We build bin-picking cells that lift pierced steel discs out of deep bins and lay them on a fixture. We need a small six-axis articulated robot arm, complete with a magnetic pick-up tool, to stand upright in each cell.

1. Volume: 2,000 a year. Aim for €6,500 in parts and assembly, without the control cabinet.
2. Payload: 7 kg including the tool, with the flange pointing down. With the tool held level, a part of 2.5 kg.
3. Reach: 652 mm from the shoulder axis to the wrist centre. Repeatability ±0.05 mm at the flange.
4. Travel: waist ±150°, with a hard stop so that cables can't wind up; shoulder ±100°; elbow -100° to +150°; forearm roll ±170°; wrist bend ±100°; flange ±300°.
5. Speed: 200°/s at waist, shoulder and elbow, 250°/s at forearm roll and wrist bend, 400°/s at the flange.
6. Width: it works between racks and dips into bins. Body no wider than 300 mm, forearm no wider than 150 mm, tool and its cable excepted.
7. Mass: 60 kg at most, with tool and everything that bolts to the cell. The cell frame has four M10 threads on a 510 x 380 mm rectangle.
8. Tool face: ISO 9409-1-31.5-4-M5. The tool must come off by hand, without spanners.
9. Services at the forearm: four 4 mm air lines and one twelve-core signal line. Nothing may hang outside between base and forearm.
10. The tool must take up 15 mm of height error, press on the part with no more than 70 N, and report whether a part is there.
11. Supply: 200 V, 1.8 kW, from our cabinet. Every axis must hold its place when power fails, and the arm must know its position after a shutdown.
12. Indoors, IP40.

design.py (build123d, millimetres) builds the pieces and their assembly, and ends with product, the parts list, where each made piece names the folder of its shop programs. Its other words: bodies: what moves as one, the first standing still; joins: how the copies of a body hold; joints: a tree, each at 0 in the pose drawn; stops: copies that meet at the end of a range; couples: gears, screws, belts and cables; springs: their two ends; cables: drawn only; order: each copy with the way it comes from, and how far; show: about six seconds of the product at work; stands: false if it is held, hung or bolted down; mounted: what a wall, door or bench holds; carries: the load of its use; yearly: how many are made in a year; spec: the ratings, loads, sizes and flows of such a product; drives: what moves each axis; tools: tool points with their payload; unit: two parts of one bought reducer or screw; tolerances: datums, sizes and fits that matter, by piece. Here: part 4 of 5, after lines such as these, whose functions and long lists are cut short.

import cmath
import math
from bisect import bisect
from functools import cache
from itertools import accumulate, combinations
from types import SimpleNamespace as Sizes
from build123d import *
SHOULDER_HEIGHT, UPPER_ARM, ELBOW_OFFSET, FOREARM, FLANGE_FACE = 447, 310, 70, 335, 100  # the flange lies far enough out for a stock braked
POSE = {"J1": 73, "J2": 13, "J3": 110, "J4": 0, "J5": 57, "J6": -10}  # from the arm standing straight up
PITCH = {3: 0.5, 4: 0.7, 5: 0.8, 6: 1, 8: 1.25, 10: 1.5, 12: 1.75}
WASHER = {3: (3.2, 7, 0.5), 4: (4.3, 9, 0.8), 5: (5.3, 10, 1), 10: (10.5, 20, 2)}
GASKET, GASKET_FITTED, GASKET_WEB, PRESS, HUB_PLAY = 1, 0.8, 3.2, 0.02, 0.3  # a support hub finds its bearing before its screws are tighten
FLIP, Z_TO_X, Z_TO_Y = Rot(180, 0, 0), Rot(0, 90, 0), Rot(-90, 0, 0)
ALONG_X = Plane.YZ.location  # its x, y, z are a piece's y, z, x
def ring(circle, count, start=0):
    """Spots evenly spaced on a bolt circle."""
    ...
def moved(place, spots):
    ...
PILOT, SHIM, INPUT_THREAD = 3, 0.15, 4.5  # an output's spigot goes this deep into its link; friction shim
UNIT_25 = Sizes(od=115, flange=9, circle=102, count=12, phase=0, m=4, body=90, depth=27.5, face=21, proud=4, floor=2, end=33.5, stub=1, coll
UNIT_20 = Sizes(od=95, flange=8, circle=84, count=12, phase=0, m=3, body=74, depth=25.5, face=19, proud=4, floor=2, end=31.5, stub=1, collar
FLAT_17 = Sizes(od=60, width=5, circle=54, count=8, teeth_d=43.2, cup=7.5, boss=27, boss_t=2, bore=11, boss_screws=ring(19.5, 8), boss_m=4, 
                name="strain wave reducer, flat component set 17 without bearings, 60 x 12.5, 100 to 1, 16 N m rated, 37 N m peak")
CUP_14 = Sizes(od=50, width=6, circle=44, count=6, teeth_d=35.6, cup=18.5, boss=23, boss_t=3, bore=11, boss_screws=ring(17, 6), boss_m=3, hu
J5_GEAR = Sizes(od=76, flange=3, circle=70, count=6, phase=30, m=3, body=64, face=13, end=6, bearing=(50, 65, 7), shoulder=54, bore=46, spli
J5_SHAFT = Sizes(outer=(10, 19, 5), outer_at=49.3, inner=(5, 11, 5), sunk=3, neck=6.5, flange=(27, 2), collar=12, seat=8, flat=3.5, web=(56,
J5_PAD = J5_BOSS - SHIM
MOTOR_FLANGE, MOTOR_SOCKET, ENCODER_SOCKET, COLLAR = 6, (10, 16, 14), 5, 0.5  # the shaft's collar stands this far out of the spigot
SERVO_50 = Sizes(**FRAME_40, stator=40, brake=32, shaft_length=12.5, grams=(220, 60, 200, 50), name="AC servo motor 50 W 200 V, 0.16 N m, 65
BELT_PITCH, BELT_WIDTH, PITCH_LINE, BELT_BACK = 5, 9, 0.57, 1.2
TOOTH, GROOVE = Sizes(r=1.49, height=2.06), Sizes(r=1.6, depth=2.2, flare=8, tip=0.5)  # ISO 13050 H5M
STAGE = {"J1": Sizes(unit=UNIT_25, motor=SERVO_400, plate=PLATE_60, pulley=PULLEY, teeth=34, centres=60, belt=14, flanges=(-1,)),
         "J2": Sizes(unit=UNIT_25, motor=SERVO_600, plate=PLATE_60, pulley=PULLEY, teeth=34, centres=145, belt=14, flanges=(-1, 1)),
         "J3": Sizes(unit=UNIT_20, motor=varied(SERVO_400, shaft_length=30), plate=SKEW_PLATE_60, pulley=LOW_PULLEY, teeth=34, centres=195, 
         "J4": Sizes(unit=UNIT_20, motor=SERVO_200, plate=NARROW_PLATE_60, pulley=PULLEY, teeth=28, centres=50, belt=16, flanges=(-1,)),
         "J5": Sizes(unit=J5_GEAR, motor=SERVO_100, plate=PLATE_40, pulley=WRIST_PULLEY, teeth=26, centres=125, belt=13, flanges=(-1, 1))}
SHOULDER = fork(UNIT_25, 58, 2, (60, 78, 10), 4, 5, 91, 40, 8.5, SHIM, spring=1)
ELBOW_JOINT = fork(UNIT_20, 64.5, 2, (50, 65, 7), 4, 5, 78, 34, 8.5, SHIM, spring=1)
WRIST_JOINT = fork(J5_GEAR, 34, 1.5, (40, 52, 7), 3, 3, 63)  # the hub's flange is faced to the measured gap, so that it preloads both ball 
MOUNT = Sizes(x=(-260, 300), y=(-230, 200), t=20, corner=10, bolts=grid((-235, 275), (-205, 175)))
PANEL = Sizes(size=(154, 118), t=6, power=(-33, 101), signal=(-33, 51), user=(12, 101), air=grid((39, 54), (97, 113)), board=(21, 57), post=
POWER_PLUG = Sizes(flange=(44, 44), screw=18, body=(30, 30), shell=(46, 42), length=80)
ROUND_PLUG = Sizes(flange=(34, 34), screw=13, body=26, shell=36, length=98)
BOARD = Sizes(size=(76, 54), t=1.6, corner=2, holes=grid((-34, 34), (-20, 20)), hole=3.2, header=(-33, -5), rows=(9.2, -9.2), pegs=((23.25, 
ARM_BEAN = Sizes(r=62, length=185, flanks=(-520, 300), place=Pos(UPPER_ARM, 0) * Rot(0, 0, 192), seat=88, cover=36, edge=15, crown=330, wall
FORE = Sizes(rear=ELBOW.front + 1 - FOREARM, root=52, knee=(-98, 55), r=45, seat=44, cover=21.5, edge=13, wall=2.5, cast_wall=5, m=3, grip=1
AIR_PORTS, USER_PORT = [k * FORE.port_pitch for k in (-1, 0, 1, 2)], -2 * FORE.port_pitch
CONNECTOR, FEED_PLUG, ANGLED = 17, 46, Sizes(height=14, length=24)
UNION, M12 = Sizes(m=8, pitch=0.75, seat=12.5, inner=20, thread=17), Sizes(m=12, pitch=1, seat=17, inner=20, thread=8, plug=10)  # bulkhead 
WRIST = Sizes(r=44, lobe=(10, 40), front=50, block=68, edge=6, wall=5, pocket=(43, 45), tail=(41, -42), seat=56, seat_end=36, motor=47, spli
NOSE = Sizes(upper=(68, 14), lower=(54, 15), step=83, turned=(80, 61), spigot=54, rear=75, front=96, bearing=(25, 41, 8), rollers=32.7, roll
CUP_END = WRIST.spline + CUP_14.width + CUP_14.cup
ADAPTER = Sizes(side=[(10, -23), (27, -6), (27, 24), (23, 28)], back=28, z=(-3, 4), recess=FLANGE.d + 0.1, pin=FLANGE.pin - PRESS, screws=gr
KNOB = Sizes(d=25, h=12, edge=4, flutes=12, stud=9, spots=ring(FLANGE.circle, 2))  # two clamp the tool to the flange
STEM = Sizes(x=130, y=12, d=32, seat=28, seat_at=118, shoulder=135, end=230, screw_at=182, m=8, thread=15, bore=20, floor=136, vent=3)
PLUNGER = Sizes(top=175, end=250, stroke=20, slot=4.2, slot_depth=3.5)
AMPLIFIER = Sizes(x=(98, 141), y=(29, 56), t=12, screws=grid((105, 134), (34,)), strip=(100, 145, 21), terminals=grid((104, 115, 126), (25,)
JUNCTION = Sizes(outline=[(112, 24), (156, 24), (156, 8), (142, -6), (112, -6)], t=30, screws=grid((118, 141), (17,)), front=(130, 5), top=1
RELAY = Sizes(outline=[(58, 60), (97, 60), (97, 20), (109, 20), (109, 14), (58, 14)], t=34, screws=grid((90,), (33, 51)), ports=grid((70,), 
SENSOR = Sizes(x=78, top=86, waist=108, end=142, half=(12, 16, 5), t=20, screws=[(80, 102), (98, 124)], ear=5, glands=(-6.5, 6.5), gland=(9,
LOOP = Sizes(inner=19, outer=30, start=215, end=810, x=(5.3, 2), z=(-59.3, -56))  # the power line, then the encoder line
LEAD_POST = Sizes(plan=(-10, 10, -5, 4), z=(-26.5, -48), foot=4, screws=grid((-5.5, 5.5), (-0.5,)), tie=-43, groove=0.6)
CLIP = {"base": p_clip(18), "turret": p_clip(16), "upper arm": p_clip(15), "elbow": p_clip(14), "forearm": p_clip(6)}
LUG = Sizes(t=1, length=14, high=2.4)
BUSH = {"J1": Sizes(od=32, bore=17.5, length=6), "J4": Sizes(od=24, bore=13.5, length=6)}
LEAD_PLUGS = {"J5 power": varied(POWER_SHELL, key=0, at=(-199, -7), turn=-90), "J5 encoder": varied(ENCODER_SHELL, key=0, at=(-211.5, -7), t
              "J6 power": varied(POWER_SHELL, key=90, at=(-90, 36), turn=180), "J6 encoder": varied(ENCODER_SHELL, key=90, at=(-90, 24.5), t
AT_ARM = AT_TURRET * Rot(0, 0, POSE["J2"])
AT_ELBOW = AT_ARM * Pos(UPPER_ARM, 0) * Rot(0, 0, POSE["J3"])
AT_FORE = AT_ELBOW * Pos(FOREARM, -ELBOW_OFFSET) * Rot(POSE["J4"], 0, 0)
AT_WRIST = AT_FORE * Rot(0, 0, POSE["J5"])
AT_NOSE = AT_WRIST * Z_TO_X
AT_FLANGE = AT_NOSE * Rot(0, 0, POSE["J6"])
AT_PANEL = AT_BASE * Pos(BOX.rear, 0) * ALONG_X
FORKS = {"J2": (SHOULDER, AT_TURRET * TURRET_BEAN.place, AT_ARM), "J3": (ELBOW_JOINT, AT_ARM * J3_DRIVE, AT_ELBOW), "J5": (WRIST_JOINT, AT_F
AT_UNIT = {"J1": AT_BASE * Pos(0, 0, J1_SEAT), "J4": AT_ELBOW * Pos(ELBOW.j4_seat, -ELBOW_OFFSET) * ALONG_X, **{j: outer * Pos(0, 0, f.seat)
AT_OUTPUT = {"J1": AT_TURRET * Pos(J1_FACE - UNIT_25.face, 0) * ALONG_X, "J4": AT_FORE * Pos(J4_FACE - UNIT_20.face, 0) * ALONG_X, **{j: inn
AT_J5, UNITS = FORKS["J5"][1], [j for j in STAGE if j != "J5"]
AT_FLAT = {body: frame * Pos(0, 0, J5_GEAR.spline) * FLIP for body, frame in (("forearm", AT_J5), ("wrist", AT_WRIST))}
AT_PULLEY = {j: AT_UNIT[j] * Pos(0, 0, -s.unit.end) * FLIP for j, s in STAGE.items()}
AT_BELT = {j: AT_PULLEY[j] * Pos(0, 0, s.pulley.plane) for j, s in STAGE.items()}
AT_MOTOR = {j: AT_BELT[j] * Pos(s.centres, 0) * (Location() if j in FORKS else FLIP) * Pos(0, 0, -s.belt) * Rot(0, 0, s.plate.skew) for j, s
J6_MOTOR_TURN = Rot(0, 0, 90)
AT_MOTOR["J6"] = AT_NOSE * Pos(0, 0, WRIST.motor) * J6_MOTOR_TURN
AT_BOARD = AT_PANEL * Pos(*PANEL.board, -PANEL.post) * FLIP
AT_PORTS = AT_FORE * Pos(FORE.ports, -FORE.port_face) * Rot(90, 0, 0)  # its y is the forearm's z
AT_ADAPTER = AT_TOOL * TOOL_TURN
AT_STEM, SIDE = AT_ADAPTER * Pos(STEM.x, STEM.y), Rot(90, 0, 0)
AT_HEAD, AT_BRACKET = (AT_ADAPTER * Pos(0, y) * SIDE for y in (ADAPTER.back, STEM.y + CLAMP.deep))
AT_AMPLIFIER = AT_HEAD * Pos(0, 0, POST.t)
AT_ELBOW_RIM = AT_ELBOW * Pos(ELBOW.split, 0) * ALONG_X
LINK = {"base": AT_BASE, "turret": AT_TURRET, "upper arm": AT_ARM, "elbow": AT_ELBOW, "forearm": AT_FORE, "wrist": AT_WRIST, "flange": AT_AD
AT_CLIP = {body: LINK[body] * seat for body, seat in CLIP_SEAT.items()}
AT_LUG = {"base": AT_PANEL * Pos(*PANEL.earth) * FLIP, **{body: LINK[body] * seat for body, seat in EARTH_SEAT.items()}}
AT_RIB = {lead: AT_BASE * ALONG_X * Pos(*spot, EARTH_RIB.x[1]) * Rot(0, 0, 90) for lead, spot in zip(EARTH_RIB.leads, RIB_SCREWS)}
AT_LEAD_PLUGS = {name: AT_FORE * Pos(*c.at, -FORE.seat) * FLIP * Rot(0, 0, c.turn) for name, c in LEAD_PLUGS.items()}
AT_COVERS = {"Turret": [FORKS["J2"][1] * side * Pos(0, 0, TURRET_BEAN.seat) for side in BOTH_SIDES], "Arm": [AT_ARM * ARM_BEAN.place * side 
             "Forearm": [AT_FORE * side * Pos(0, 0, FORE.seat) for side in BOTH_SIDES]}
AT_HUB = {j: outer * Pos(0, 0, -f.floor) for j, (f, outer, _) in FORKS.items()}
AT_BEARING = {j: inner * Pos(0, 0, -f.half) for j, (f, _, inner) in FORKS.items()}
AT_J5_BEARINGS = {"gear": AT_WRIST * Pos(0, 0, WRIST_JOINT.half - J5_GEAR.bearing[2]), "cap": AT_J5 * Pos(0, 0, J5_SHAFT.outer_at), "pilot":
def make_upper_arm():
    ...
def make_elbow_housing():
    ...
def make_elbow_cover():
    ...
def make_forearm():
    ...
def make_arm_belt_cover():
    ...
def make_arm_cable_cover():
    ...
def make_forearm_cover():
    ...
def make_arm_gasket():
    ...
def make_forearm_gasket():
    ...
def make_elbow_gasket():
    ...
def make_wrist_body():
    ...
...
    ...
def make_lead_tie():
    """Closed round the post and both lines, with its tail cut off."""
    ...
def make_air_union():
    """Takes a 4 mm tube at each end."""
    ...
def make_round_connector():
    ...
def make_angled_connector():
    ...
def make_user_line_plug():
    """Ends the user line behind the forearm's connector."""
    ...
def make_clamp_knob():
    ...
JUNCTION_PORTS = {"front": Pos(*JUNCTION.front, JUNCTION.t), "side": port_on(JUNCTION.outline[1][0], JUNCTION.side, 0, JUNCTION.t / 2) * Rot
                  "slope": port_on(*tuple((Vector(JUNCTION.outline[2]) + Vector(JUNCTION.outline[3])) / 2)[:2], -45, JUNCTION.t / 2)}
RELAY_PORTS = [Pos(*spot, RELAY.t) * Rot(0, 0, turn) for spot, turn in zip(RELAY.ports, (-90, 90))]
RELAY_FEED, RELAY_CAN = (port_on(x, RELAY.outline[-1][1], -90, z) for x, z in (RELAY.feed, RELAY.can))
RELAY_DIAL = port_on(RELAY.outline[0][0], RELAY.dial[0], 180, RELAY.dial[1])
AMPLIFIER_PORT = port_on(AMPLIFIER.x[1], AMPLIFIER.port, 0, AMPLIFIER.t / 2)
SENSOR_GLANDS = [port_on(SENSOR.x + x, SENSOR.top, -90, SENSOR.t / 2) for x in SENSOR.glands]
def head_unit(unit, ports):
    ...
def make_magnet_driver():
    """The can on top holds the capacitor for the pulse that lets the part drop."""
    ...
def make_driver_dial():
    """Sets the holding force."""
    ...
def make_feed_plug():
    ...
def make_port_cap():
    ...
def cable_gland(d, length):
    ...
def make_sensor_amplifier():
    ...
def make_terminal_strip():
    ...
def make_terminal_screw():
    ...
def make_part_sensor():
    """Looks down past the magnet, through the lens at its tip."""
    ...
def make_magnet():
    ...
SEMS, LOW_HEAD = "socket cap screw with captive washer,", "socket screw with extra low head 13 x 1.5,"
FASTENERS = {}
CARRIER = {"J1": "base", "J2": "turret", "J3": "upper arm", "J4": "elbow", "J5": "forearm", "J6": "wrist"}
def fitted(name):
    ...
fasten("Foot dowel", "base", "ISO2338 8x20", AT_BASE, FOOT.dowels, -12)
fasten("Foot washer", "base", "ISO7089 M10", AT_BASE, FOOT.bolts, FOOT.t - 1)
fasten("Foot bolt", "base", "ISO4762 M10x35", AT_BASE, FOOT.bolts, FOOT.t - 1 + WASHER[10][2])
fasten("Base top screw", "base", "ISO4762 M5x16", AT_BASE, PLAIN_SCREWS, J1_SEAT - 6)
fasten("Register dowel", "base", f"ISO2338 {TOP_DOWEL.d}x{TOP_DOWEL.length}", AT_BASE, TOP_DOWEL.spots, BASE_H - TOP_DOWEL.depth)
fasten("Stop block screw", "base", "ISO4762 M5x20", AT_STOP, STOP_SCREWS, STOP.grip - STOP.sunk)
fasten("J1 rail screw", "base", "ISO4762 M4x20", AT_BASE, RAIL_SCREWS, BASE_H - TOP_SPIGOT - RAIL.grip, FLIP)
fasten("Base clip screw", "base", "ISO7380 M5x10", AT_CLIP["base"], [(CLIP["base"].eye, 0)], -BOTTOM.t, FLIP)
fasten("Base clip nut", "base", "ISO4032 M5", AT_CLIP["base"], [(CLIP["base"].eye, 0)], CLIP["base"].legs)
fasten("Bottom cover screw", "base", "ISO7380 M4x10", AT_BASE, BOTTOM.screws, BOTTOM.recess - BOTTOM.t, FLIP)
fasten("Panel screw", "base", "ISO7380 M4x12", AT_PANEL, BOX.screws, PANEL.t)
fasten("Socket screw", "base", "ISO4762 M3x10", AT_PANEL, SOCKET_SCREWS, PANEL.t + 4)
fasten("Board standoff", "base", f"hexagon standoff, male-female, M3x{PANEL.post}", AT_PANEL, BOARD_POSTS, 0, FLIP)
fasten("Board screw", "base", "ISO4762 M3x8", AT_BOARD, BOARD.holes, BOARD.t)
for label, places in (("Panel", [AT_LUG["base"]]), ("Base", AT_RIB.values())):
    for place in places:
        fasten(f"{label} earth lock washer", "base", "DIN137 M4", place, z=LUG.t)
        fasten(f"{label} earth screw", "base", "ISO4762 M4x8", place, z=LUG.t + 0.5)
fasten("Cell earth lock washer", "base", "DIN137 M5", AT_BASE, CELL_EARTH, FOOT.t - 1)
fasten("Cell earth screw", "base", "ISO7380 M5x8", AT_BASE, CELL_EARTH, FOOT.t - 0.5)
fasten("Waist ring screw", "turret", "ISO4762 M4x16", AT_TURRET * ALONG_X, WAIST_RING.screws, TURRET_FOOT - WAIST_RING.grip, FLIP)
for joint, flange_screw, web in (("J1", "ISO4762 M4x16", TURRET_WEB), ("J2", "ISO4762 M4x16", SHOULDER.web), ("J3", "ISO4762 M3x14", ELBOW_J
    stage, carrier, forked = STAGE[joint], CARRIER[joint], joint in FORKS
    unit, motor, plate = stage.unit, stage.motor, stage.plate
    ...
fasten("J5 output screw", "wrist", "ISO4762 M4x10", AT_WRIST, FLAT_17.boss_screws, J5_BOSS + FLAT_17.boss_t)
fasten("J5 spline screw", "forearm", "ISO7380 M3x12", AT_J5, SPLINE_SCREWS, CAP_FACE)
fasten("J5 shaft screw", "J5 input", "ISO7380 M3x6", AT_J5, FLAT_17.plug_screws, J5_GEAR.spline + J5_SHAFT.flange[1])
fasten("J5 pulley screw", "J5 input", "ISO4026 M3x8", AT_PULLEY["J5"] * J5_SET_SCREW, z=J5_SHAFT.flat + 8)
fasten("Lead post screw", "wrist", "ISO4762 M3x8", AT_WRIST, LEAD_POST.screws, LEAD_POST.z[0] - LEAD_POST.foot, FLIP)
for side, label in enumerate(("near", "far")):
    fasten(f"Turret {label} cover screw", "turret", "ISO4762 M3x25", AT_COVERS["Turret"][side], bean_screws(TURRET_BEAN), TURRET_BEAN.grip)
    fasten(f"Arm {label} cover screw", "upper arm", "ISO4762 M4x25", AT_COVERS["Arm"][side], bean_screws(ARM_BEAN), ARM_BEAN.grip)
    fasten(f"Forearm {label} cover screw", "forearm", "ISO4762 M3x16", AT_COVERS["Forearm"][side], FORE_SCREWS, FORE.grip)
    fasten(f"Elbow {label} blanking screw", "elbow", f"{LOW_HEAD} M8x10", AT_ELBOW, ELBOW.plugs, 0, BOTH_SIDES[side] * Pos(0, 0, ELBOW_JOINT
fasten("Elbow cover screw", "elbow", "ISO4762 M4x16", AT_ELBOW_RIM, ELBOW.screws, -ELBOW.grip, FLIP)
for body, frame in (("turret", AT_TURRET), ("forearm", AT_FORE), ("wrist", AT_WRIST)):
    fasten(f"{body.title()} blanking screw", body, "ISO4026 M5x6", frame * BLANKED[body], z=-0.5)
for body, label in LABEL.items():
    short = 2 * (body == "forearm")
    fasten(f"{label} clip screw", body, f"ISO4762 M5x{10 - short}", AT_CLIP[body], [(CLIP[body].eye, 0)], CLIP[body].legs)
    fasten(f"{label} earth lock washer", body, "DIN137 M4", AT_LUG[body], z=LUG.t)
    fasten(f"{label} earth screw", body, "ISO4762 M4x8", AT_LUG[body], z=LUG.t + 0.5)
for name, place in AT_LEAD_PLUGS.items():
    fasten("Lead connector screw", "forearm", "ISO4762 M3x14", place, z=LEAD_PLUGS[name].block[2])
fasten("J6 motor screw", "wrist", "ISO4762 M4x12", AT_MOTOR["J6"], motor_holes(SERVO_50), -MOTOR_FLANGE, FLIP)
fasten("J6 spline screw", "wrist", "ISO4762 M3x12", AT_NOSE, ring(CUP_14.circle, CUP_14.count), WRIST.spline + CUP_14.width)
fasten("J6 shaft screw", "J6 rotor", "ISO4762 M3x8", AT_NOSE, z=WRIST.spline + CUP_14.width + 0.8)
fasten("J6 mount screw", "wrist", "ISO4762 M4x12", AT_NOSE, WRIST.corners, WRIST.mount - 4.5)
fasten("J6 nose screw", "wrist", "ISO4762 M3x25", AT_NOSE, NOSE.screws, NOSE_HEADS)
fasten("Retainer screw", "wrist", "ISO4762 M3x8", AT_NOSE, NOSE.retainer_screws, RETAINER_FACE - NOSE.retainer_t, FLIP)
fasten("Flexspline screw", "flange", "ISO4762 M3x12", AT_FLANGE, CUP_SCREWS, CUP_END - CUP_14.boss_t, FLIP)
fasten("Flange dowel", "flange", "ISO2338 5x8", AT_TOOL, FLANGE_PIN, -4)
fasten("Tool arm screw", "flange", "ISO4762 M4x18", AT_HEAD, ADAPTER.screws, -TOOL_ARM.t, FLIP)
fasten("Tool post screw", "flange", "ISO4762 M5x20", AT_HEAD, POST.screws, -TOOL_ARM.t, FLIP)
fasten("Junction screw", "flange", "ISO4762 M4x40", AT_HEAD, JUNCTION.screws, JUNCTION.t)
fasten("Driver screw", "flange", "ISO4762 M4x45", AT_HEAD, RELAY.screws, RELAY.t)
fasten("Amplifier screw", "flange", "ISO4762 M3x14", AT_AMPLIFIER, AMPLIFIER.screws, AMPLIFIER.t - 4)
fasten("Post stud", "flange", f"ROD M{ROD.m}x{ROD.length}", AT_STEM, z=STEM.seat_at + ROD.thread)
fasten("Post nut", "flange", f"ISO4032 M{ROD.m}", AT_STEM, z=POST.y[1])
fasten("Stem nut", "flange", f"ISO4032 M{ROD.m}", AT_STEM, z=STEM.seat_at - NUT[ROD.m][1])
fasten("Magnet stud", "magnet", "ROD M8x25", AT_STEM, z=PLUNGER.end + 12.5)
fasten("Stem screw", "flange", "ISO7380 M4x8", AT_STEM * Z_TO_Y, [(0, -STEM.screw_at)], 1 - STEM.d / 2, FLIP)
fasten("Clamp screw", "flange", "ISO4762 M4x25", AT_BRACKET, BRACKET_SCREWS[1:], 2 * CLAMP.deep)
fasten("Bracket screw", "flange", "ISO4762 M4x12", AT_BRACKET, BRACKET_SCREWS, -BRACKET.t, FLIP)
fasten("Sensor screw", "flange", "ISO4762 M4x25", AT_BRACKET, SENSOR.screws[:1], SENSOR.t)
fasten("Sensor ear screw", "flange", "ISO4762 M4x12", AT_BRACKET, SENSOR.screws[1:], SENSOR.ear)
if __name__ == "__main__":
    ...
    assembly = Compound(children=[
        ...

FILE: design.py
        AT_BELT["J2"] * timing_belt(STAGE["J2"]),  # J2 belt-1
        *fitted("J2 flange screw"),  # J2 flange screw
        *fitted("J2 output screw"),  # J2 output screw
        *fitted("J2 pulley screw"),  # J2 pulley screw
        *fitted("J2 motor screw"),  # J2 motor screw
        *fitted("J2 set screw"),  # J2 set screw
        *fitted("J2 plate screw"),  # J2 plate screw
        *fitted("J2 hub screw"),  # J2 hub screw
        AT_HUB["J2"] * make_j2_support_hub(),  # J2 support hub-1
        AT_BEARING["J2"] * bearing_inner(SHOULDER.bearing),  # J2 bearing inner ring-1
        AT_BEARING["J2"] * bearing_outer(SHOULDER.bearing),  # J2 bearing outer ring-1
        AT_BEARING["J2"] * wave_washer(SHOULDER),  # J2 wave washer-1
        AT_OUTPUT["J2"] * friction_shim(UNIT_25),  # J2 friction shim-1
        AT_OUTPUT["J3"] * friction_shim(UNIT_20),  # J3 friction shim-1
        AT_CLIP["base"] * harness_clip("base"),  # Base clip-1
        AT_CLIP["turret"] * harness_clip("turret"),  # Turret clip-1
        AT_CLIP["upper arm"] * harness_clip("upper arm"),  # Arm clip-1
        AT_CLIP["elbow"] * harness_clip("elbow"),  # Elbow clip-1
        AT_CLIP["forearm"] * harness_clip("forearm"),  # Forearm clip-1
        *fitted("Base clip screw"),  # Base clip screw
        *fitted("Base clip nut"),  # Base clip nut
        *fitted("Turret clip screw"),  # Turret clip screw
        *fitted("Arm clip screw"),  # Arm clip screw
        *fitted("Elbow clip screw"),  # Elbow clip screw
        *fitted("Forearm clip screw"),  # Forearm clip screw
        *fitted("Turret earth lock washer"),  # Turret earth lock washer
        *fitted("Turret earth screw"),  # Turret earth screw
        *fitted("Arm earth lock washer"),  # Arm earth lock washer
        *fitted("Arm earth screw"),  # Arm earth screw
        *fitted("Elbow earth lock washer"),  # Elbow earth lock washer
        *fitted("Elbow earth screw"),  # Elbow earth screw
        *fitted("Forearm earth lock washer"),  # Forearm earth lock washer
        *fitted("Forearm earth screw"),  # Forearm earth screw
        AT_ARM * make_upper_arm(),  # Upper arm-1
        *[AT_ARM * ARM_BEAN.place * Pos(0, 0, z) * make_arm_gasket() for z in (ARM_BEAN.seat, -ARM_BEAN.seat - GASKET)],  # Arm gasket
        AT_COVERS["Arm"][0] * make_arm_belt_cover(),  # Arm belt cover-1
        AT_COVERS["Arm"][1] * make_arm_cable_cover(),  # Arm cable cover-1
        *fitted("Arm near cover screw"),  # Arm near cover screw
        *fitted("Arm far cover screw"),  # Arm far cover screw
        AT_UNIT["J3"] * reducer_housing(UNIT_20),  # J3 reducer housing-1
        AT_OUTPUT["J3"] * reducer_output(UNIT_20),  # J3 reducer output-1
        AT_UNIT["J3"] * reducer_input(UNIT_20),  # J3 reducer input-1
        AT_MOTOR["J3"] * motor_stator(STAGE["J3"].motor),  # J3 motor stator-1
        AT_MOTOR["J3"] * motor_rotor(STAGE["J3"].motor),  # J3 motor rotor-1
        AT_MOTOR["J3"] * motor_brake(STAGE["J3"].motor),  # J3 motor brake-1
        AT_MOTOR["J3"] * motor_encoder(STAGE["J3"].motor),  # J3 motor encoder-1
        AT_MOTOR["J3"] * make_j3_motor_plate(),  # J3 motor plate-1
        AT_PULLEY["J3"] * make_j3_pulley(),  # J3 pulley-1
        AT_MOTOR["J3"] * Pos(0, 0, STAGE["J3"].belt) * motor_pulley(STAGE["J3"]),  # J3 motor pulley-1
        AT_BELT["J3"] * timing_belt(STAGE["J3"]),  # J3 belt-1
        *fitted("J3 flange screw"),  # J3 flange screw
        *fitted("J3 output screw"),  # J3 output screw
        *fitted("J3 pulley screw"),  # J3 pulley screw
        *fitted("J3 motor screw"),  # J3 motor screw
        *fitted("J3 set screw"),  # J3 set screw
        *fitted("J3 plate screw"),  # J3 plate screw
        *fitted("J3 hub screw"),  # J3 hub screw
        AT_HUB["J3"] * make_j3_support_hub(),  # J3 support hub-1
        AT_BEARING["J3"] * bearing_inner(ELBOW_JOINT.bearing),  # J3 bearing inner ring-1
        AT_BEARING["J3"] * bearing_outer(ELBOW_JOINT.bearing),  # J3 bearing outer ring-1
        AT_BEARING["J3"] * wave_washer(ELBOW_JOINT),  # J3 wave washer-1
        AT_ELBOW * make_elbow_housing(),  # Elbow housing-1
        AT_ELBOW_RIM * Pos(0, 0, -GASKET) * make_elbow_gasket(),  # Elbow gasket-1
        AT_ELBOW * make_elbow_cover(),  # Elbow cover-1
        *fitted("Elbow cover screw"),  # Elbow cover screw
        *fitted("Elbow near blanking screw"),  # Elbow near blanking screw
        *fitted("Elbow far blanking screw"),  # Elbow far blanking screw
        AT_UNIT["J4"] * reducer_housing(UNIT_20),  # J4 reducer housing-1
        AT_OUTPUT["J4"] * reducer_output(UNIT_20),  # J4 reducer output-1
        AT_UNIT["J4"] * reducer_input(UNIT_20),  # J4 reducer input-1
        AT_MOTOR["J4"] * motor_stator(STAGE["J4"].motor),  # J4 motor stator-1
        AT_MOTOR["J4"] * motor_rotor(STAGE["J4"].motor),  # J4 motor rotor-1
        AT_MOTOR["J4"] * motor_brake(STAGE["J4"].motor),  # J4 motor brake-1
        AT_MOTOR["J4"] * motor_encoder(STAGE["J4"].motor),  # J4 motor encoder-1
        AT_MOTOR["J4"] * make_j4_motor_plate(),  # J4 motor plate-1
        AT_PULLEY["J4"] * make_j4_pulley(),  # J4 pulley-1
        AT_MOTOR["J4"] * Pos(0, 0, STAGE["J4"].belt) * motor_pulley(STAGE["J4"]),  # J4 motor pulley-1
        AT_BELT["J4"] * timing_belt(STAGE["J4"]),  # J4 belt-1
        *fitted("J4 flange screw"),  # J4 flange screw
        *fitted("J4 output screw"),  # J4 output screw
        *fitted("J4 pulley screw"),  # J4 pulley screw
        *fitted("J4 motor screw"),  # J4 motor screw
        *fitted("J4 set screw"),  # J4 set screw
        *fitted("J4 plate screw"),  # J4 plate screw
        AT_FORE * make_forearm(),  # Forearm-1
        AT_OUTPUT["J4"] * make_j4_sleeve(),  # J4 cable sleeve-1
        AT_BUSH["J4"] * cable_bush(BUSH["J4"]),  # J4 cable bush-1
        AT_LEAD_PLUGS["J5 power"] * lead_connector(LEAD_PLUGS["J5 power"]),  # J5 power connector-1
        AT_LEAD_PLUGS["J5 encoder"] * lead_connector(LEAD_PLUGS["J5 encoder"]),  # J5 encoder connector-1
        AT_LEAD_PLUGS["J6 power"] * lead_connector(LEAD_PLUGS["J6 power"]),  # J6 power connector-1
        AT_LEAD_PLUGS["J6 encoder"] * lead_connector(LEAD_PLUGS["J6 encoder"]),  # J6 encoder connector-1
        *fitted("Lead connector screw"),  # Lead connector screw
        *[at * make_forearm_gasket() for at in AT_COVERS["Forearm"]],  # Forearm gasket
        *[at * make_forearm_cover() for at in AT_COVERS["Forearm"]],  # Forearm cover
        *fitted("Forearm blanking screw"),  # Forearm blanking screw
        *fitted("Forearm near cover screw"),  # Forearm near cover screw
        *fitted("Forearm far cover screw"),  # Forearm far cover screw
        *[AT_PORTS * Pos(0, z) * make_air_union() for z in AIR_PORTS],  # Air outlet
        AT_PORTS * Pos(0, USER_PORT) * make_angled_connector(),  # Forearm connector-1
        AT_PORTS * Pos(0, USER_PORT) * make_user_line_plug(),  # User line plug-1
        AT_J5 * make_j5_gear_housing(),  # J5 gear housing-1
        AT_J5 * make_j5_gear_cap(),  # J5 gear cap-1
        AT_J5 * make_j5_input_shaft(),  # J5 input shaft-1
        AT_FLAT["forearm"] * circular_spline(FLAT_17),  # J5 circular spline-1
        AT_FLAT["forearm"] * make_flat_wave_generator(),  # J5 wave generator-1
        AT_FLAT["wrist"] * flexspline(FLAT_17),  # J5 flexspline-1
        AT_WRIST * Pos(0, 0, J5_PAD) * boss_shim(FLAT_17),  # J5 friction shim-1
        AT_J5_BEARINGS["gear"] * bearing_inner(J5_GEAR.bearing),  # J5 gear bearing inner ring-1
        AT_J5_BEARINGS["gear"] * bearing_outer(J5_GEAR.bearing),  # J5 gear bearing outer ring-1
        AT_J5_BEARINGS["cap"] * bearing_inner(J5_SHAFT.outer),  # J5 cap bearing inner ring-1
        AT_J5_BEARINGS["cap"] * bearing_outer(J5_SHAFT.outer),  # J5 cap bearing outer ring-1
        AT_J5_BEARINGS["pilot"] * bearing_inner(J5_SHAFT.inner),  # J5 pilot bearing inner ring-1
        AT_J5_BEARINGS["pilot"] * bearing_outer(J5_SHAFT.inner),  # J5 pilot bearing outer ring-1
        AT_MOTOR["J5"] * motor_stator(STAGE["J5"].motor),  # J5 motor stator-1
        AT_MOTOR["J5"] * motor_rotor(STAGE["J5"].motor),  # J5 motor rotor-1
        AT_MOTOR["J5"] * motor_brake(STAGE["J5"].motor),  # J5 motor brake-1
        AT_MOTOR["J5"] * motor_encoder(STAGE["J5"].motor),  # J5 motor encoder-1
        AT_MOTOR["J5"] * make_j5_motor_plate(),  # J5 motor plate-1
        AT_PULLEY["J5"] * make_j5_pulley(),  # J5 pulley-1

        AT_MOTOR["J5"] * Pos(0, 0, STAGE["J5"].belt) * motor_pulley(STAGE["J5"]),  # J5 motor pulley-1
        AT_BELT["J5"] * timing_belt(STAGE["J5"]),  # J5 belt-1
        *fitted("J5 flange screw"),  # J5 flange screw
        *fitted("J5 output screw"),  # J5 output screw
        *fitted("J5 spline screw"),  # J5 spline screw
        *fitted("J5 shaft screw"),  # J5 shaft screw
        *fitted("J5 pulley screw"),  # J5 pulley screw
        *fitted("J5 motor screw"),  # J5 motor screw
        *fitted("J5 set screw"),  # J5 set screw
        *fitted("J5 plate screw"),  # J5 plate screw
        *fitted("J5 hub screw"),  # J5 hub screw
        AT_HUB["J5"] * make_j5_support_hub(),  # J5 support hub-1
        AT_BEARING["J5"] * bearing_inner(WRIST_JOINT.bearing),  # J5 bearing inner ring-1
        AT_BEARING["J5"] * bearing_outer(WRIST_JOINT.bearing),  # J5 bearing outer ring-1
        AT_WRIST * make_wrist_body(),  # Wrist body-1
        AT_WRIST * make_lead_post(),  # Lead post-1
        AT_WRIST * make_lead_tie(),  # Lead tie-1
        *fitted("Lead post screw"),  # Lead post screw
        AT_NOSE * make_j6_mount(),  # J6 mount-1
        AT_MOTOR["J6"] * motor_stator(SERVO_50),  # J6 motor stator-1
        AT_MOTOR["J6"] * motor_rotor(SERVO_50),  # J6 motor rotor-1
        AT_MOTOR["J6"] * motor_brake(SERVO_50),  # J6 motor brake-1
        AT_MOTOR["J6"] * motor_encoder(SERVO_50),  # J6 motor encoder-1
        AT_NOSE * Pos(0, 0, WRIST.spline) * circular_spline(CUP_14),  # J6 circular spline-1
        AT_NOSE * Pos(0, 0, WRIST.spline) * J6_MOTOR_TURN * make_wave_generator(),  # J6 wave generator-1
        AT_FLANGE * Pos(0, 0, WRIST.spline) * flexspline(CUP_14),  # J6 flexspline-1
        AT_NOSE * Pos(0, 0, WRIST.spline + CUP_14.width) * tube(12, 3.2, 0, 0.8),  # J6 shaft washer-1
        AT_NOSE * Pos(0, 0, WRIST.mount + NOSE.cord / 2) * make_nose_o_ring(),  # J6 O-ring-1
        AT_NOSE * make_j6_nose(),  # J6 nose-1
        AT_NOSE * make_bearing_retainer(),  # Bearing retainer-1
        AT_NOSE * Pos(0, 0, NOSE.bearing_at) * make_roller_outer_ring(),  # J6 bearing outer ring-1
        AT_FLANGE * Pos(0, 0, NOSE.bearing_at) * make_roller_inner_ring(),  # J6 bearing inner ring-1
        AT_NOSE * Pos(0, 0, SEAL_AT) * make_lip_seal(),  # J6 lip seal-1
        AT_FLANGE * make_clamp_disc(),  # Clamp disc-1
        *[AT_FLANGE * Pos(0, 0, z) * boss_shim(CUP_14) for z in (CUP_END, NOSE.bearing_at)],  # J6 friction shim
        AT_FLANGE * make_tool_flange(),  # Tool flange-1
        *fitted("Wrist blanking screw"),  # Wrist blanking screw
        *fitted("J6 motor screw"),  # J6 motor screw
        *fitted("J6 spline screw"),  # J6 spline screw
        *fitted("J6 shaft screw"),  # J6 shaft screw
        *fitted("J6 mount screw"),  # J6 mount screw
        *fitted("J6 nose screw"),  # J6 nose screw
        *fitted("Retainer screw"),  # Retainer screw
        *fitted("Flexspline screw"),  # Flexspline screw
        AT_ADAPTER * make_tool_adapter(),  # Tool adapter-1
        *[AT_ADAPTER * Pos(*spot, ADAPTER.z[1]) * make_clamp_knob() for spot in KNOB.spots],  # Clamp knob
        AT_HEAD * make_tool_arm(),  # Tool arm-1
        AT_HEAD * make_tool_post(),  # Tool post-1
        AT_STEM * make_stem(),  # Stem-1
        AT_STEM * Pos(0, 0, STEM.floor) * make_stem_spring(),  # Stem spring-1
        AT_STEM * make_stem_plunger(),  # Stem plunger-1
        AT_STEM * make_stem_clamp(),  # Stem clamp-1
        AT_BRACKET * make_sensor_bracket(),  # Sensor bracket-1
        AT_BRACKET * make_part_sensor(),  # Part sensor-1
        *[AT_BRACKET * place * cable_gland(*SENSOR.gland) for place in SENSOR_GLANDS],  # Sensor gland
        AT_STEM * Pos(0, 0, PLUNGER.end) * make_magnet(),  # Holding magnet-1
        AT_HEAD * head_unit(JUNCTION, JUNCTION_PORTS.values()),  # Junction box-1
        AT_HEAD * JUNCTION_PORTS["front"] * make_round_connector(),  # Junction connector-1
        AT_HEAD * JUNCTION_PORTS["side"] * make_angled_connector(),  # Amplifier connector-1
        *[AT_HEAD * JUNCTION_PORTS[port] * make_port_cap() for port in ("top", "slope")],  # Port cap
        AT_HEAD * make_magnet_driver(),  # Magnet driver-1
        AT_HEAD * RELAY_DIAL * Pos(0, 0, RELAY.bezel) * make_driver_dial(),  # Driver dial-1
        AT_HEAD * RELAY_FEED * make_feed_plug(),  # Feed plug-1
        *[AT_HEAD * port * make_angled_connector() for port in RELAY_PORTS],  # Driver connector
        AT_AMPLIFIER * make_sensor_amplifier(),  # Sensor amplifier-1
        AT_AMPLIFIER * make_terminal_strip(),  # Terminal strip-1
        *[AT_AMPLIFIER * Pos(*spot, AMPLIFIER.t - 4) * make_terminal_screw() for spot in AMPLIFIER.terminals],  # Terminal screw
        AT_AMPLIFIER * AMPLIFIER_PORT * cable_gland(*AMPLIFIER.gland),  # Amplifier gland-1
        *fitted("Flange dowel"),  # Flange dowel
        *fitted("Tool arm screw"),  # Tool arm screw
        *fitted("Tool post screw"),  # Tool post screw
        *fitted("Junction screw"),  # Junction screw
        *fitted("Driver screw"),  # Driver screw
        *fitted("Amplifier screw"),  # Amplifier screw
        *fitted("Post stud"),  # Post stud
        *fitted("Post nut"),  # Post nut
        *fitted("Stem nut"),  # Stem nut
        *fitted("Magnet stud"),  # Magnet stud
        *fitted("Stem screw"),  # Stem screw
        *fitted("Clamp screw"),  # Clamp screw
        *fitted("Bracket screw"),  # Bracket screw
        *fitted("Sensor screw"),  # Sensor screw
        *fitted("Sensor ear screw"),  # Sensor ear screw
    ])


def point(frame, x=0, y=0, z=0):
    return [round(v, 3) for v in (frame * Pos(x, y, z)).position]


def way(frame, x=0, y=0, z=1):
    return [round(v, 6) for v in ((frame * Pos(x, y, z)).position - frame.position).normalized()]


# ---- Harness
BEND = 3.5  # radius in cable diameters


def on(body, *spots, frame=None):
    return [(body, Vector(point(frame or LINK[body], *spot))) for spot in spots]


def rounded(corners, radius):
    """(body, point, heading) along straight runs with round bends; the two ends are included."""
    stations = [(corners[0][0], corners[0][1], (corners[1][1] - corners[0][1]).normalized())]
    for (_, a), (body, b), (_, c) in zip(corners, corners[1:], corners[2:]):
        before, after = (b - a).normalized(), (c - b).normalized()
        half, inward = math.radians(before.get_angle(after)) / 2, (after - before).normalized()
        leg = radius * math.tan(half)
        middle = [(body, b + inward * (radius / math.cos(half) - radius), (before + after).normalized())] if half > 0.5 else []
        stations += [(body, b - before * leg, before), *middle, (body, b + after * leg, after)] if leg > 0.5 else [(body, b, after)]
    return [*stations, (corners[-1][0], corners[-1][1], (corners[-1][1] - corners[-2][1]).normalized())]


def clipped(body, *along):
    """Points on the line through a harness clip."""
    return on(body, *[(0, y, CLIP[body].high) for y in along], frame=AT_CLIP[body])


# The bundle's middle line; it is cut off where each branch leaves. Its loop in the base lets the connector panel come out, to change the cells.
TRUNK = {"J2": rounded(on("base", (80, -46, 66), (-66, -46, 66)) + clipped("base", 35, -35) + on("turret", (-218, 0, 0)), 28)}
TO_SHOULDER = rounded(on("turret", (-218, 0, 0), (-196, 0, 0), (-180, 14, -62)) + clipped("turret", -70, 72) + on("upper arm", (0, 0, 0), (40, 0, 0)), 22)[1:]
TRUNK["J3"] = TRUNK["J2"] + TO_SHOULDER
TO_ELBOW = rounded(on("upper arm", (40, 0, 0), (66, 0, 0), (98, -18, -62)) + clipped("upper arm", -101, 72) + on("upper arm", (UPPER_ARM, 0, -68)), 23)[1:]
TRUNK["J4"] = TRUNK["J3"] + TO_ELBOW
TO_WRIST = rounded(on("elbow", (0, 0, -68), (0, 0, -40)) + clipped("elbow", -34, 29) + on("elbow", (-26, -ELBOW_OFFSET, 0)) + on("forearm", (-206, 0, 0)), 18.5)[1:]
TRUNK["J5"] = TRUNK["J6"] = TRUNK["J4"] + TO_WRIST
for link, before, run in (("turret", "J2", TO_SHOULDER), ("upper arm", "J3", TO_ELBOW), ("elbow", "J4", TO_WRIST)):  # a link's earth lead leaves ahead of its clip
    ahead = [k for k, (_, spot, heading) in enumerate(run) if (clipped(link, 0)[0][1] - spot).normalized().dot(heading) > 0.999]
    TRUNK[link] = TRUNK[before] + run[:ahead[0] + 1]
TRUNK["forearm"] = TRUNK["J5"]


# The bundle's lines: diameter, the branch at which each leaves, and its layer and angle round the user line
INNER, OUTER = 4.5, 8
LINES = {"user": (4, "J5", 0, 0), **{f"air {k + 1}": (4, "J5", INNER, angle) for k, angle in enumerate((0, 84, 164, 278))},
         "J5 power": (3.5, "J5", INNER, 42), "J5 encoder": (3, "J5", INNER, 124), "J6 power": (3.5, "J6", INNER, 236), "J6 encoder": (3, "J6", INNER, 319), "forearm": (2.5, "forearm", INNER, 201),
         "J4 power": (3.5, "J4", OUTER, 300), "J4 encoder": (3, "J4", OUTER, 258), "elbow": (2.5, "elbow", OUTER, 338),
         "J3 power": (4.8, "J3", OUTER, 63), "J3 encoder": (3, "J3", OUTER, 95), "upper arm": (2.5, "upper arm", OUTER, 228),
         "J2 power": (4.8, "J2", OUTER, 124), "J2 encoder": (3, "J2", OUTER, 180), "turret": (2.5, "turret", OUTER, 205)}


def packed(leg, room):
    """Where the lines that run to the end of a leg lie in its clip."""
    size = {name: d for name, (d, branch, _, _) in LINES.items() if len(TRUNK[branch]) >= len(TRUNK[leg])}
    at = {name: cmath.rect(LINES[name][2], math.radians(LINES[name][3])) for name in size}
    for _ in range(200):
        for a, b in combinations(size, 2):
            gap = at[a] - at[b]
            push = gap / abs(gap) * max((size[a] + size[b]) / 2 - abs(gap), 0) / 2
            at[a], at[b] = at[a] + push, at[b] - push
        at = {name: spot / max(2 * abs(spot) / (room - size[name]), 1) for name, spot in at.items()}
    return at


SLOTS = {leg: packed(leg, room) for leg, room in (("J2", BUSH["J1"].bore), ("J3", CLIP["turret"].d), ("J4", CLIP["upper arm"].d), ("J5", BUSH["J4"].bore))}


def strand(name):
    """One line's place in the bundle, followed from end to end; after each branch it closes up along the straights."""
    side, heading, stations, slot, last = Vector(0, -1, 0), Vector(-1, 0, 0), [], SLOTS["J2"][name], TRUNK["J2"][0][1]
    for k, (body, spot, along) in enumerate(TRUNK[LINES[name][1]]):
        side -= (heading + along) * (side.dot(along) / (1 + heading.dot(along)))
        shift = next(slots for leg, slots in SLOTS.items() if k < len(TRUNK[leg])).get(name, slot) - slot
        if shift and heading.dot(along) > 0.999:
            slot += shift * min((spot - last).length ** 2 / (120 * abs(shift)), 1)
        heading, last = along, spot
        stations.append((body, spot + side * slot.real + side.cross(along) * slot.imag, along))
    return stations


def cable(d, finish, stations):
    return {"d": d, "finish": finish, "through": [[body, [round(v, 2) for v in spot], [round(v, 4) for v in heading]] for body, spot, heading in stations]}


def loose(d, corners, radius=0, finish="black rubber"):
    return cable(d, finish, rounded(corners, radius or BEND * d))


def harness(name, finish, source, run_on, onward):
    """From its first corners behind the panel into the bundle, and out of it, run_on past the branch, to its socket."""
    d, middle = LINES[name][0], strand(name)
    (_, first, inward), (body, last, outward) = middle[0], middle[-1]
    start = rounded([*source, ("base", first - inward * 24), ("base", first)], BEND * d)
    return cable(d, finish, start[:-1] + middle + rounded([(body, last), (body, last + outward * run_on), *onward], BEND * d)[1:])


def behind(spot, z=PANEL.inner[1], reach=-38):
    return on("base", (*spot, z), (*spot, reach), frame=AT_PANEL)


def pin(socket, k, reach=-38):
    return behind(moved(Pos(*socket), ring(16, 7))[k], reach=reach)


def socket(j, kind, reach=20):
    """The last straight into a motor's power or encoder socket."""
    m = STAGE[j].motor
    x, z = (m.square / 2 + MOTOR_SOCKET[0], MOTOR_SOCKET[2] / 2 - m.stator) if kind == "power" else (m.encoder_d / 2 + ENCODER_SOCKET, -m.stator - m.brake - 6.5)
    return on(CARRIER[j], (x + reach, 0, z), (x, 0, z), frame=AT_MOTOR[j])


def lug(body, reach=10):
    return on(body, (LUG.length + reach, 0, LUG.high), (LUG.length, 0, LUG.high), frame=AT_LUG[body])


def from_rib(lead, reach=14):
    return on("base", (LUG.length, 0, LUG.high), (LUG.length + reach, 0, LUG.high), frame=AT_RIB[lead])


def lead_plug(name, way, reach):
    """The last straight into a forearm connector: its plug (1) or its socket (-1)."""
    c = LEAD_PLUGS[name]
    end, z = c.block[0] / 2 + c.length * (way > 0), c.block[2] / 2
    return on("forearm", (way * (end + reach), 0, z), (way * end, 0, z), frame=AT_LEAD_PLUGS[name])


def j6_loop(k, name, finish, inside):
    """From the motor's socket up the post, round the spiral and through the forearm's clip to its connector."""
    d, x, z, turn = LINES[name][0], LOOP.x[k], LOOP.z[k], LOOP.start + POSE["J5"]
    y, across, run = LEAD_POST.plan[3] + d / 2, LOOP.outer + (3 - d / 2) * (-1) ** k, -FORE.seat - CLIP["forearm"].high
    rise = rounded(on("wrist", *inside, (x, y, -31), (x, y, LEAD_POST.tie)), 3 * d)
    rise += rounded(on("wrist", (x, y, LEAD_POST.tie), (x, y, z), (-26, y, z), (*ring(2 * LOOP.inner, 1, LOOP.start)[0], z)), 3 * d)[1:-1]
    spiral = [("forearm" if n else "wrist", Vector(point(at := AT_FORE * Rot(0, 0, turn + (LOOP.end - turn) * n / 6), LOOP.inner + (LOOP.outer - LOOP.inner) * n / 6, 0, z)), Vector(way(at, 0.05, 1, 0))) for n in range(6)]
    return cable(d, finish, rise + spiral + rounded(on("forearm", (0, LOOP.outer, z), (-14, LOOP.outer, z), (-40, across, run), (-66, across, run)) + lead_plug(name, -1, 5), 3 * d))


def port(z, fitting):
    return on("forearm", (0, z, -fitting.inner - 11), (0, z, -fitting.inner), frame=AT_PORTS)


def lead(frame, length, reach):
    """The first straight out of a plug or gland on the tool."""
    return on("flange", (0, 0, length), (0, 0, length + reach), frame=frame)


def tail(frame, reach):
    """The first straight out of an angled connector on the tool."""
    return lead(frame * Pos(0, 0, ANGLED.height) * Z_TO_X, ANGLED.length, reach)


# Rails, from the cabinet but for the last: 200 V three-phase from six servo amplifiers (J1, J3 2.8 A, 8.5 A peak; J2 4.2 A, 8.5 A peak; J4 1.6 A, 3 A peak; J5 1 A, 3 A peak; J6 0.6 A, 1.8 A peak) and 24 V 2 A
# for the brakes, at the power socket; 5 V 1 A for the encoders at the encoder socket; 24 V 1.5 A for the tool at the user socket; 3.6 V from the battery board, joined to each encoder line.
# Each motor J1 to J6 has an orange line from its amplifier (U, V, W, earth and two cores for its brake, whose return all six share at the socket) and a green one from its encoder to that amplifier's input.
# Inside the arm the lines are loose, greased ETFE cores without a sheath, which bear the twist (0.5 mm2 to J1, J2 and J3, 0.3 mm2 to the wrist); each line's cores are drawn as one strand
# The incoming earth ends on the base casting's rib. From there 1.5 mm2 leads run to panel, turret, upper arm, elbow and forearm, each on a screw of its own at both ends, besides the motors' earth cores; the J6 motor's core earths the wrist.
# The harness is made and tested whole, and threaded from the base, line by line. Only slim plugs, one earth terminal and bare tubes pass the J4 sleeve; unplugged and drawn back, they free the J4 belt.
# The grey user line reaches the forearm connector; a black cable goes on to the magnet driver, which feeds the magnet and, through the junction box, the part sensor's amplifier. Blue tubes carry air.
# Stop button, door switch and enabling switch are at the cabinet: its two-channel safety relay cuts the amplifiers' torque and the brake rail, so that all six brakes close. Each amplifier trips on its motor's overload. There is no fan.
POWER, ENCODER, AIR, EARTH = "orange rubber", "green rubber", "blue plastic", "#9acd32 rubber"
J6_SOCKET = Sizes(x=WRIST.motor - SERVO_50.stator + MOTOR_SOCKET[2] / 2, y=(SERVO_50.square + MOTOR_SOCKET[0]) / 2, encoder=WRIST.motor - SERVO_50.stator - SERVO_50.brake - 2)  # its plugs lead off sideways
CABLES = [
    loose(4.8, pin(PANEL.power, 0, -32) + on("base", (124, 46, 120), (120, 46, 77)) + socket("J1", "power"), finish=POWER),
    loose(3, pin(PANEL.signal, 0, -24) + on("base", (126, 54, 62), (114, 54, 29.5)) + socket("J1", "encoder"), finish=ENCODER),
    harness("J2 power", POWER, pin(PANEL.power, 1), 18, socket("J2", "power", 23.5)),
    harness("J2 encoder", ENCODER, pin(PANEL.signal, 1, -26), 10, socket("J2", "encoder", 14)),
    harness("J3 power", POWER, pin(PANEL.power, 2), 14, socket("J3", "power", 16)),
    harness("J3 encoder", ENCODER, pin(PANEL.signal, 2, -26), 8, socket("J3", "encoder")),
    harness("J4 power", POWER, pin(PANEL.power, 3), 24, on("elbow", (4, 36, -36)) + socket("J4", "power", 16)),
    harness("J4 encoder", ENCODER, pin(PANEL.signal, 3, -26), 24, on("elbow", (-38, 26, -30)) + socket("J4", "encoder", 16)),
    harness("J5 power", POWER, pin(PANEL.power, 4), 22, on("forearm", (-172, 10, -50), (-173, 35, -52)) + lead_plug("J5 power", 1, 21)),
    harness("J5 encoder", ENCODER, pin(PANEL.signal, 4, -20), 18, on("forearm", (-182, 10, -57), (-186, 36, -57)) + lead_plug("J5 encoder", 1, 22)),
    harness("J6 power", POWER, pin(PANEL.power, 5), 26, on("forearm", (-165, 17, -54)) + lead_plug("J6 power", 1, 30)),
    harness("J6 encoder", ENCODER, pin(PANEL.signal, 5, -18), 26, on("forearm", (-163, 10, -50)) + lead_plug("J6 encoder", 1, 30)),
    loose(3.5, lead_plug("J5 power", -1, 16)[::-1] + on("forearm", (-174, -30, -53), (-172, -8, -42)) + socket("J5", "power", 16), finish=POWER),
    loose(3, lead_plug("J5 encoder", -1, 22)[::-1] + on("forearm", (-164, -37, -57)) + socket("J5", "encoder", 14), finish=ENCODER),
    j6_loop(0, "J6 power", POWER, [(J6_SOCKET.x, J6_SOCKET.y, -MOTOR_SOCKET[1] / 2), (J6_SOCKET.x - 2, J6_SOCKET.y - 1, -14)]),
    j6_loop(1, "J6 encoder", ENCODER, [(J6_SOCKET.encoder, 22, 0), (-6, 22.5, 0), (-3, 23, -15)]),
    harness("user", "grey rubber", behind(PANEL.user), 17, port(USER_PORT, M12)),
    *[harness(f"air {k + 1}", AIR, behind(inlet, PANEL.t - UNION.inner), 17, port(outlet, UNION)) for k, (inlet, outlet) in enumerate(zip(PANEL.air, AIR_PORTS))],
    loose(3, from_rib("supply", 72) + pin(PANEL.power, 6, -46)[::-1], finish=EARTH),
    loose(2.5, from_rib("panel", 78) + on("base", (134, -8, 126), (134, -24, 76)) + lug("base", 18), finish=EARTH),
    harness("turret", EARTH, from_rib("turret"), 8, lug("turret")), harness("upper arm", EARTH, from_rib("upper arm"), 8, lug("upper arm")),
    harness("elbow", EARTH, from_rib("elbow"), 5, on("elbow", (-56, -40, -23)) + lug("elbow")), harness("forearm", EARTH, from_rib("forearm"), 20, on("forearm", (-162, -19, -49)) + lug("forearm", 14)),
    loose(2, on("base", (*BOARD.header, BOARD.t), (*BOARD.header, 18), frame=AT_BOARD) + pin(PANEL.signal, 6, -28)[::-1], finish="red rubber"),
    # To the cabinet
    *[loose(d, on("base", (*at, PANEL.t + plug.length), (*at, bend), (at[0] + drift, d / 2 - MOUNT.t, foot), frame=AT_PANEL), radius) for d, at, plug, bend, drift, foot, radius in (
        (15, PANEL.power, POWER_PLUG, 168, -12, 150, 62), (13, PANEL.signal, ROUND_PLUG, 148, -20, 156, 46), (11, PANEL.user, ROUND_PLUG, 178, -24, 160, 62))],
    loose(4, on("base", (*PANEL.air[0], PANEL.t + 6), (*PANEL.air[0], 150), (-10, 2 - MOUNT.t, 176), frame=AT_PANEL), 70, AIR),
    # From the forearm to the tool, and on the tool. The loop doesn't follow all of J6's range, which the controller narrows while this tool is on.
    loose(5, on("forearm", (ANGLED.length, USER_PORT, ANGLED.height), (60, USER_PORT, ANGLED.height), frame=AT_PORTS) + on("forearm", (-50, -64, -70)) + on("flange", (154, STEM.y, -128)) + lead(AT_HEAD * RELAY_FEED, FEED_PLUG, 10)[::-1], 24),
    loose(3, tail(AT_HEAD * RELAY_PORTS[0], 14) + on("flange", (112, -32, -12)) + lead(AT_HEAD * JUNCTION_PORTS["front"], CONNECTOR, 14)[::-1], 9),
    loose(3, tail(AT_HEAD * JUNCTION_PORTS["side"], 10) + lead(AT_AMPLIFIER * AMPLIFIER_PORT, AMPLIFIER.gland[1], 14)[::-1], 9),
    *[loose(2, on("flange", (x, AMPLIFIER.y[1], AMPLIFIER.t / 2), (x, y, AMPLIFIER.t / 2), frame=AT_AMPLIFIER) + lead(AT_BRACKET * gland, SENSOR.gland[1], SENSOR.top - SENSOR.gland[1] - y)[::-1], 6)
      for gland, x, y in zip(SENSOR_GLANDS, (102, 106), (66, 66))],
    loose(4, tail(AT_HEAD * RELAY_PORTS[1], 10) + on("flange", (112, 4, 88), (124, 44, 96), (130, 44, 150), (130, 34, 185)) + on("magnet", (0, 36, 210), (0, 20, 235), (0, 20, PLUNGER.end)), 10),
]


# ---- The product
WHITE = "#e4e5e8 paint"


def made(name, material, finish):
    return {name: {"folder": name.lower().replace(" ", "_"), "material": material, "finish": finish}}


def bought(name, what, material, finish, grams, threads=None, **more):
    return {name: {"bought": what, "material": material, "finish": finish, "grams": grams, **({"threads": threads} if threads else {}), **more}}


def threads(m, start, end, spots=((0, 0),), on=Location(), male=False, pitch=None):
    return [{"male": male, "d": m, "pitch": pitch or PITCH[m], "from": point(on, x, y, start), "to": point(on, x, y, end)} for x, y in spots]


def fitting_thread(fitting):
    return threads(fitting.m, 0, -fitting.thread, male=True, pitch=fitting.pitch)


# J2 and J3 take the high-torque series, which has the standard units' outer sizes. N m: rated for full life at 2000 rpm, and the largest mean torque allowed.
RATIO = {"J1": 100, "J2": 120, "J3": 100, "J4": 100, "J5": 100, "J6": 80}
GEARING = {"J1": ("hollow unit 25", 67, 108), "J2": ("high-torque hollow unit 25", 87, 140), "J3": ("high-torque hollow unit 20", 52, 64), "J4": ("hollow unit 20", 40, 49)}


def bearing_pieces(name, what, size):
    d, od, width = size
    inner, outer = (bought(f"{name} {part} ring", what.format(*size), "bearing steel", "ground steel", round(share * (od ** 2 - d ** 2) * width / 240, 1)) for part, share in (("inner", 0.4), ("outer", 0.6)))
    return inner | outer


def drive_pieces(j):
    motor = STAGE[j].motor if j in STAGE else SERVO_50
    parts = zip(("stator", "rotor", "brake", "encoder"), ("aluminium, steel and copper", "steel and magnets", "steel", "plastic"), ("dark grey paint", "bright steel", "black paint", "#a02020 plastic"), motor.grams)
    found = {}
    for part, material, finish, grams in parts:
        found |= bought(f"{j} motor {part}", f"{motor.name}, shaft {motor.shaft_length} long", material, finish, grams, threads(3, motor.shaft_length, motor.shaft_length - 8) if (j, part) == ("J6", "rotor") else None)
    if j in UNITS:
        u = STAGE[j].unit
        name = f"strain wave reducer, {GEARING[j][0]}, {RATIO[j]} to 1, {GEARING[j][1]} N m rated, {GEARING[j][2]} N m mean, bore {u.bore}, output spigot {u.proud} high"
        found |= bought(f"{j} reducer housing", name, "alloy steel", "grey steel", u.grams[0])
        found |= bought(f"{j} reducer output", name, "bearing steel", "bright steel", u.grams[1], threads(u.out_m, u.face, u.face - 1.5 * u.out_m, ring(u.out_circle, u.out_count)))
        found |= bought(f"{j} reducer input", name, "alloy steel", "bright steel", u.grams[2], threads(3, -u.end, INPUT_THREAD - u.end, ring(u.hub_circle, 6)))
    if j in STAGE:
        s = STAGE[j]
        length = 2 * s.centres + s.teeth * BELT_PITCH
        found |= bought(f"{j} motor pulley", f"timing pulley HTD 5M, {s.teeth} teeth, 9 mm belt, {('one flange', 'two flanges')[len(s.flanges) - 1]}, hub, bore {motor.shaft}, keyway", "aluminium 6061", "aluminium", 2 * s.teeth, threads(4, -motor.shaft / 2, GROOVE.depth - tip_radius(s.teeth), on=ALONG_X))
        found |= bought(f"{j} belt", f"timing belt HTD 5M, 5 mm pitch, 9 wide, endless, {length} long, {length // BELT_PITCH} teeth", "rubber", "black rubber", length // 28, flexible=True)
    if j in FORKS:
        found |= bearing_pieces(f"{j} bearing", "thin section bearing {} x {} x {}, radial, shielded", FORKS[j][0].bearing)
    if j in FORKS and FORKS[j][0].spring:
        found |= bought(f"{j} wave washer", f"wave washer for a {FORKS[j][0].bearing[1]} bearing bore, free height 3", "spring steel", "blackened steel", 4, flexible=True)
    return found


def fastener_piece(name):
    size = FASTENERS[name][1]
    kind, thread = size.rsplit(" ", 1)
    bright = name.startswith(("Foot", "Cell", "Clamp", "Sensor", "Driver", "Post stud")) and "dowel" not in name or name.startswith("Elbow") and "blanking" in name
    finish = "zinc steel" if bright else "blackened steel" if {"cover", "top", "blanking"} & set(name.split()) else None
    finish = {"Stem nut": "brass", "Post nut": "blackened steel"}.get(name, finish)
    if " " not in kind:
        return {name: {"bought": size, **({"finish": finish} if finish else {})}}
    m, length = (int(n) for n in thread[1:].split("x"))
    if "standoff" in kind:
        return bought(name, size, "steel", "zinc steel", m * length // 12, threads(m, 0, -2 * m, male=True) + threads(m, length, length - min(3 * m, length - 2)))
    return bought(name, size, "steel", finish or "zinc steel", round(m * m * (length + (2 * m if kind == SEMS else 3)) / 160, 1), threads(m, 0, (WASHER[m][2] if kind == SEMS else 0) - length, male=True))


def port_threads(ports):
    return [thread for port in ports for thread in threads(M12.m, 0, -M12.thread - 0.5, on=port, pitch=M12.pitch)]


FEED_THROUGH = "circular feed-through connector M12 with inner plug, keyed, 12 poles, 30 V 1.5 A"

DRIVER, AMPLIFIER_UNIT, SENSOR_UNIT = "magnet driver with demagnetising pulse and force dial, 24 V 1 A", "sensor amplifier 24 V 30 mA", "photoelectric sensor head with emitter and receiver leads, 24 V 20 mA"
PIECES = {}
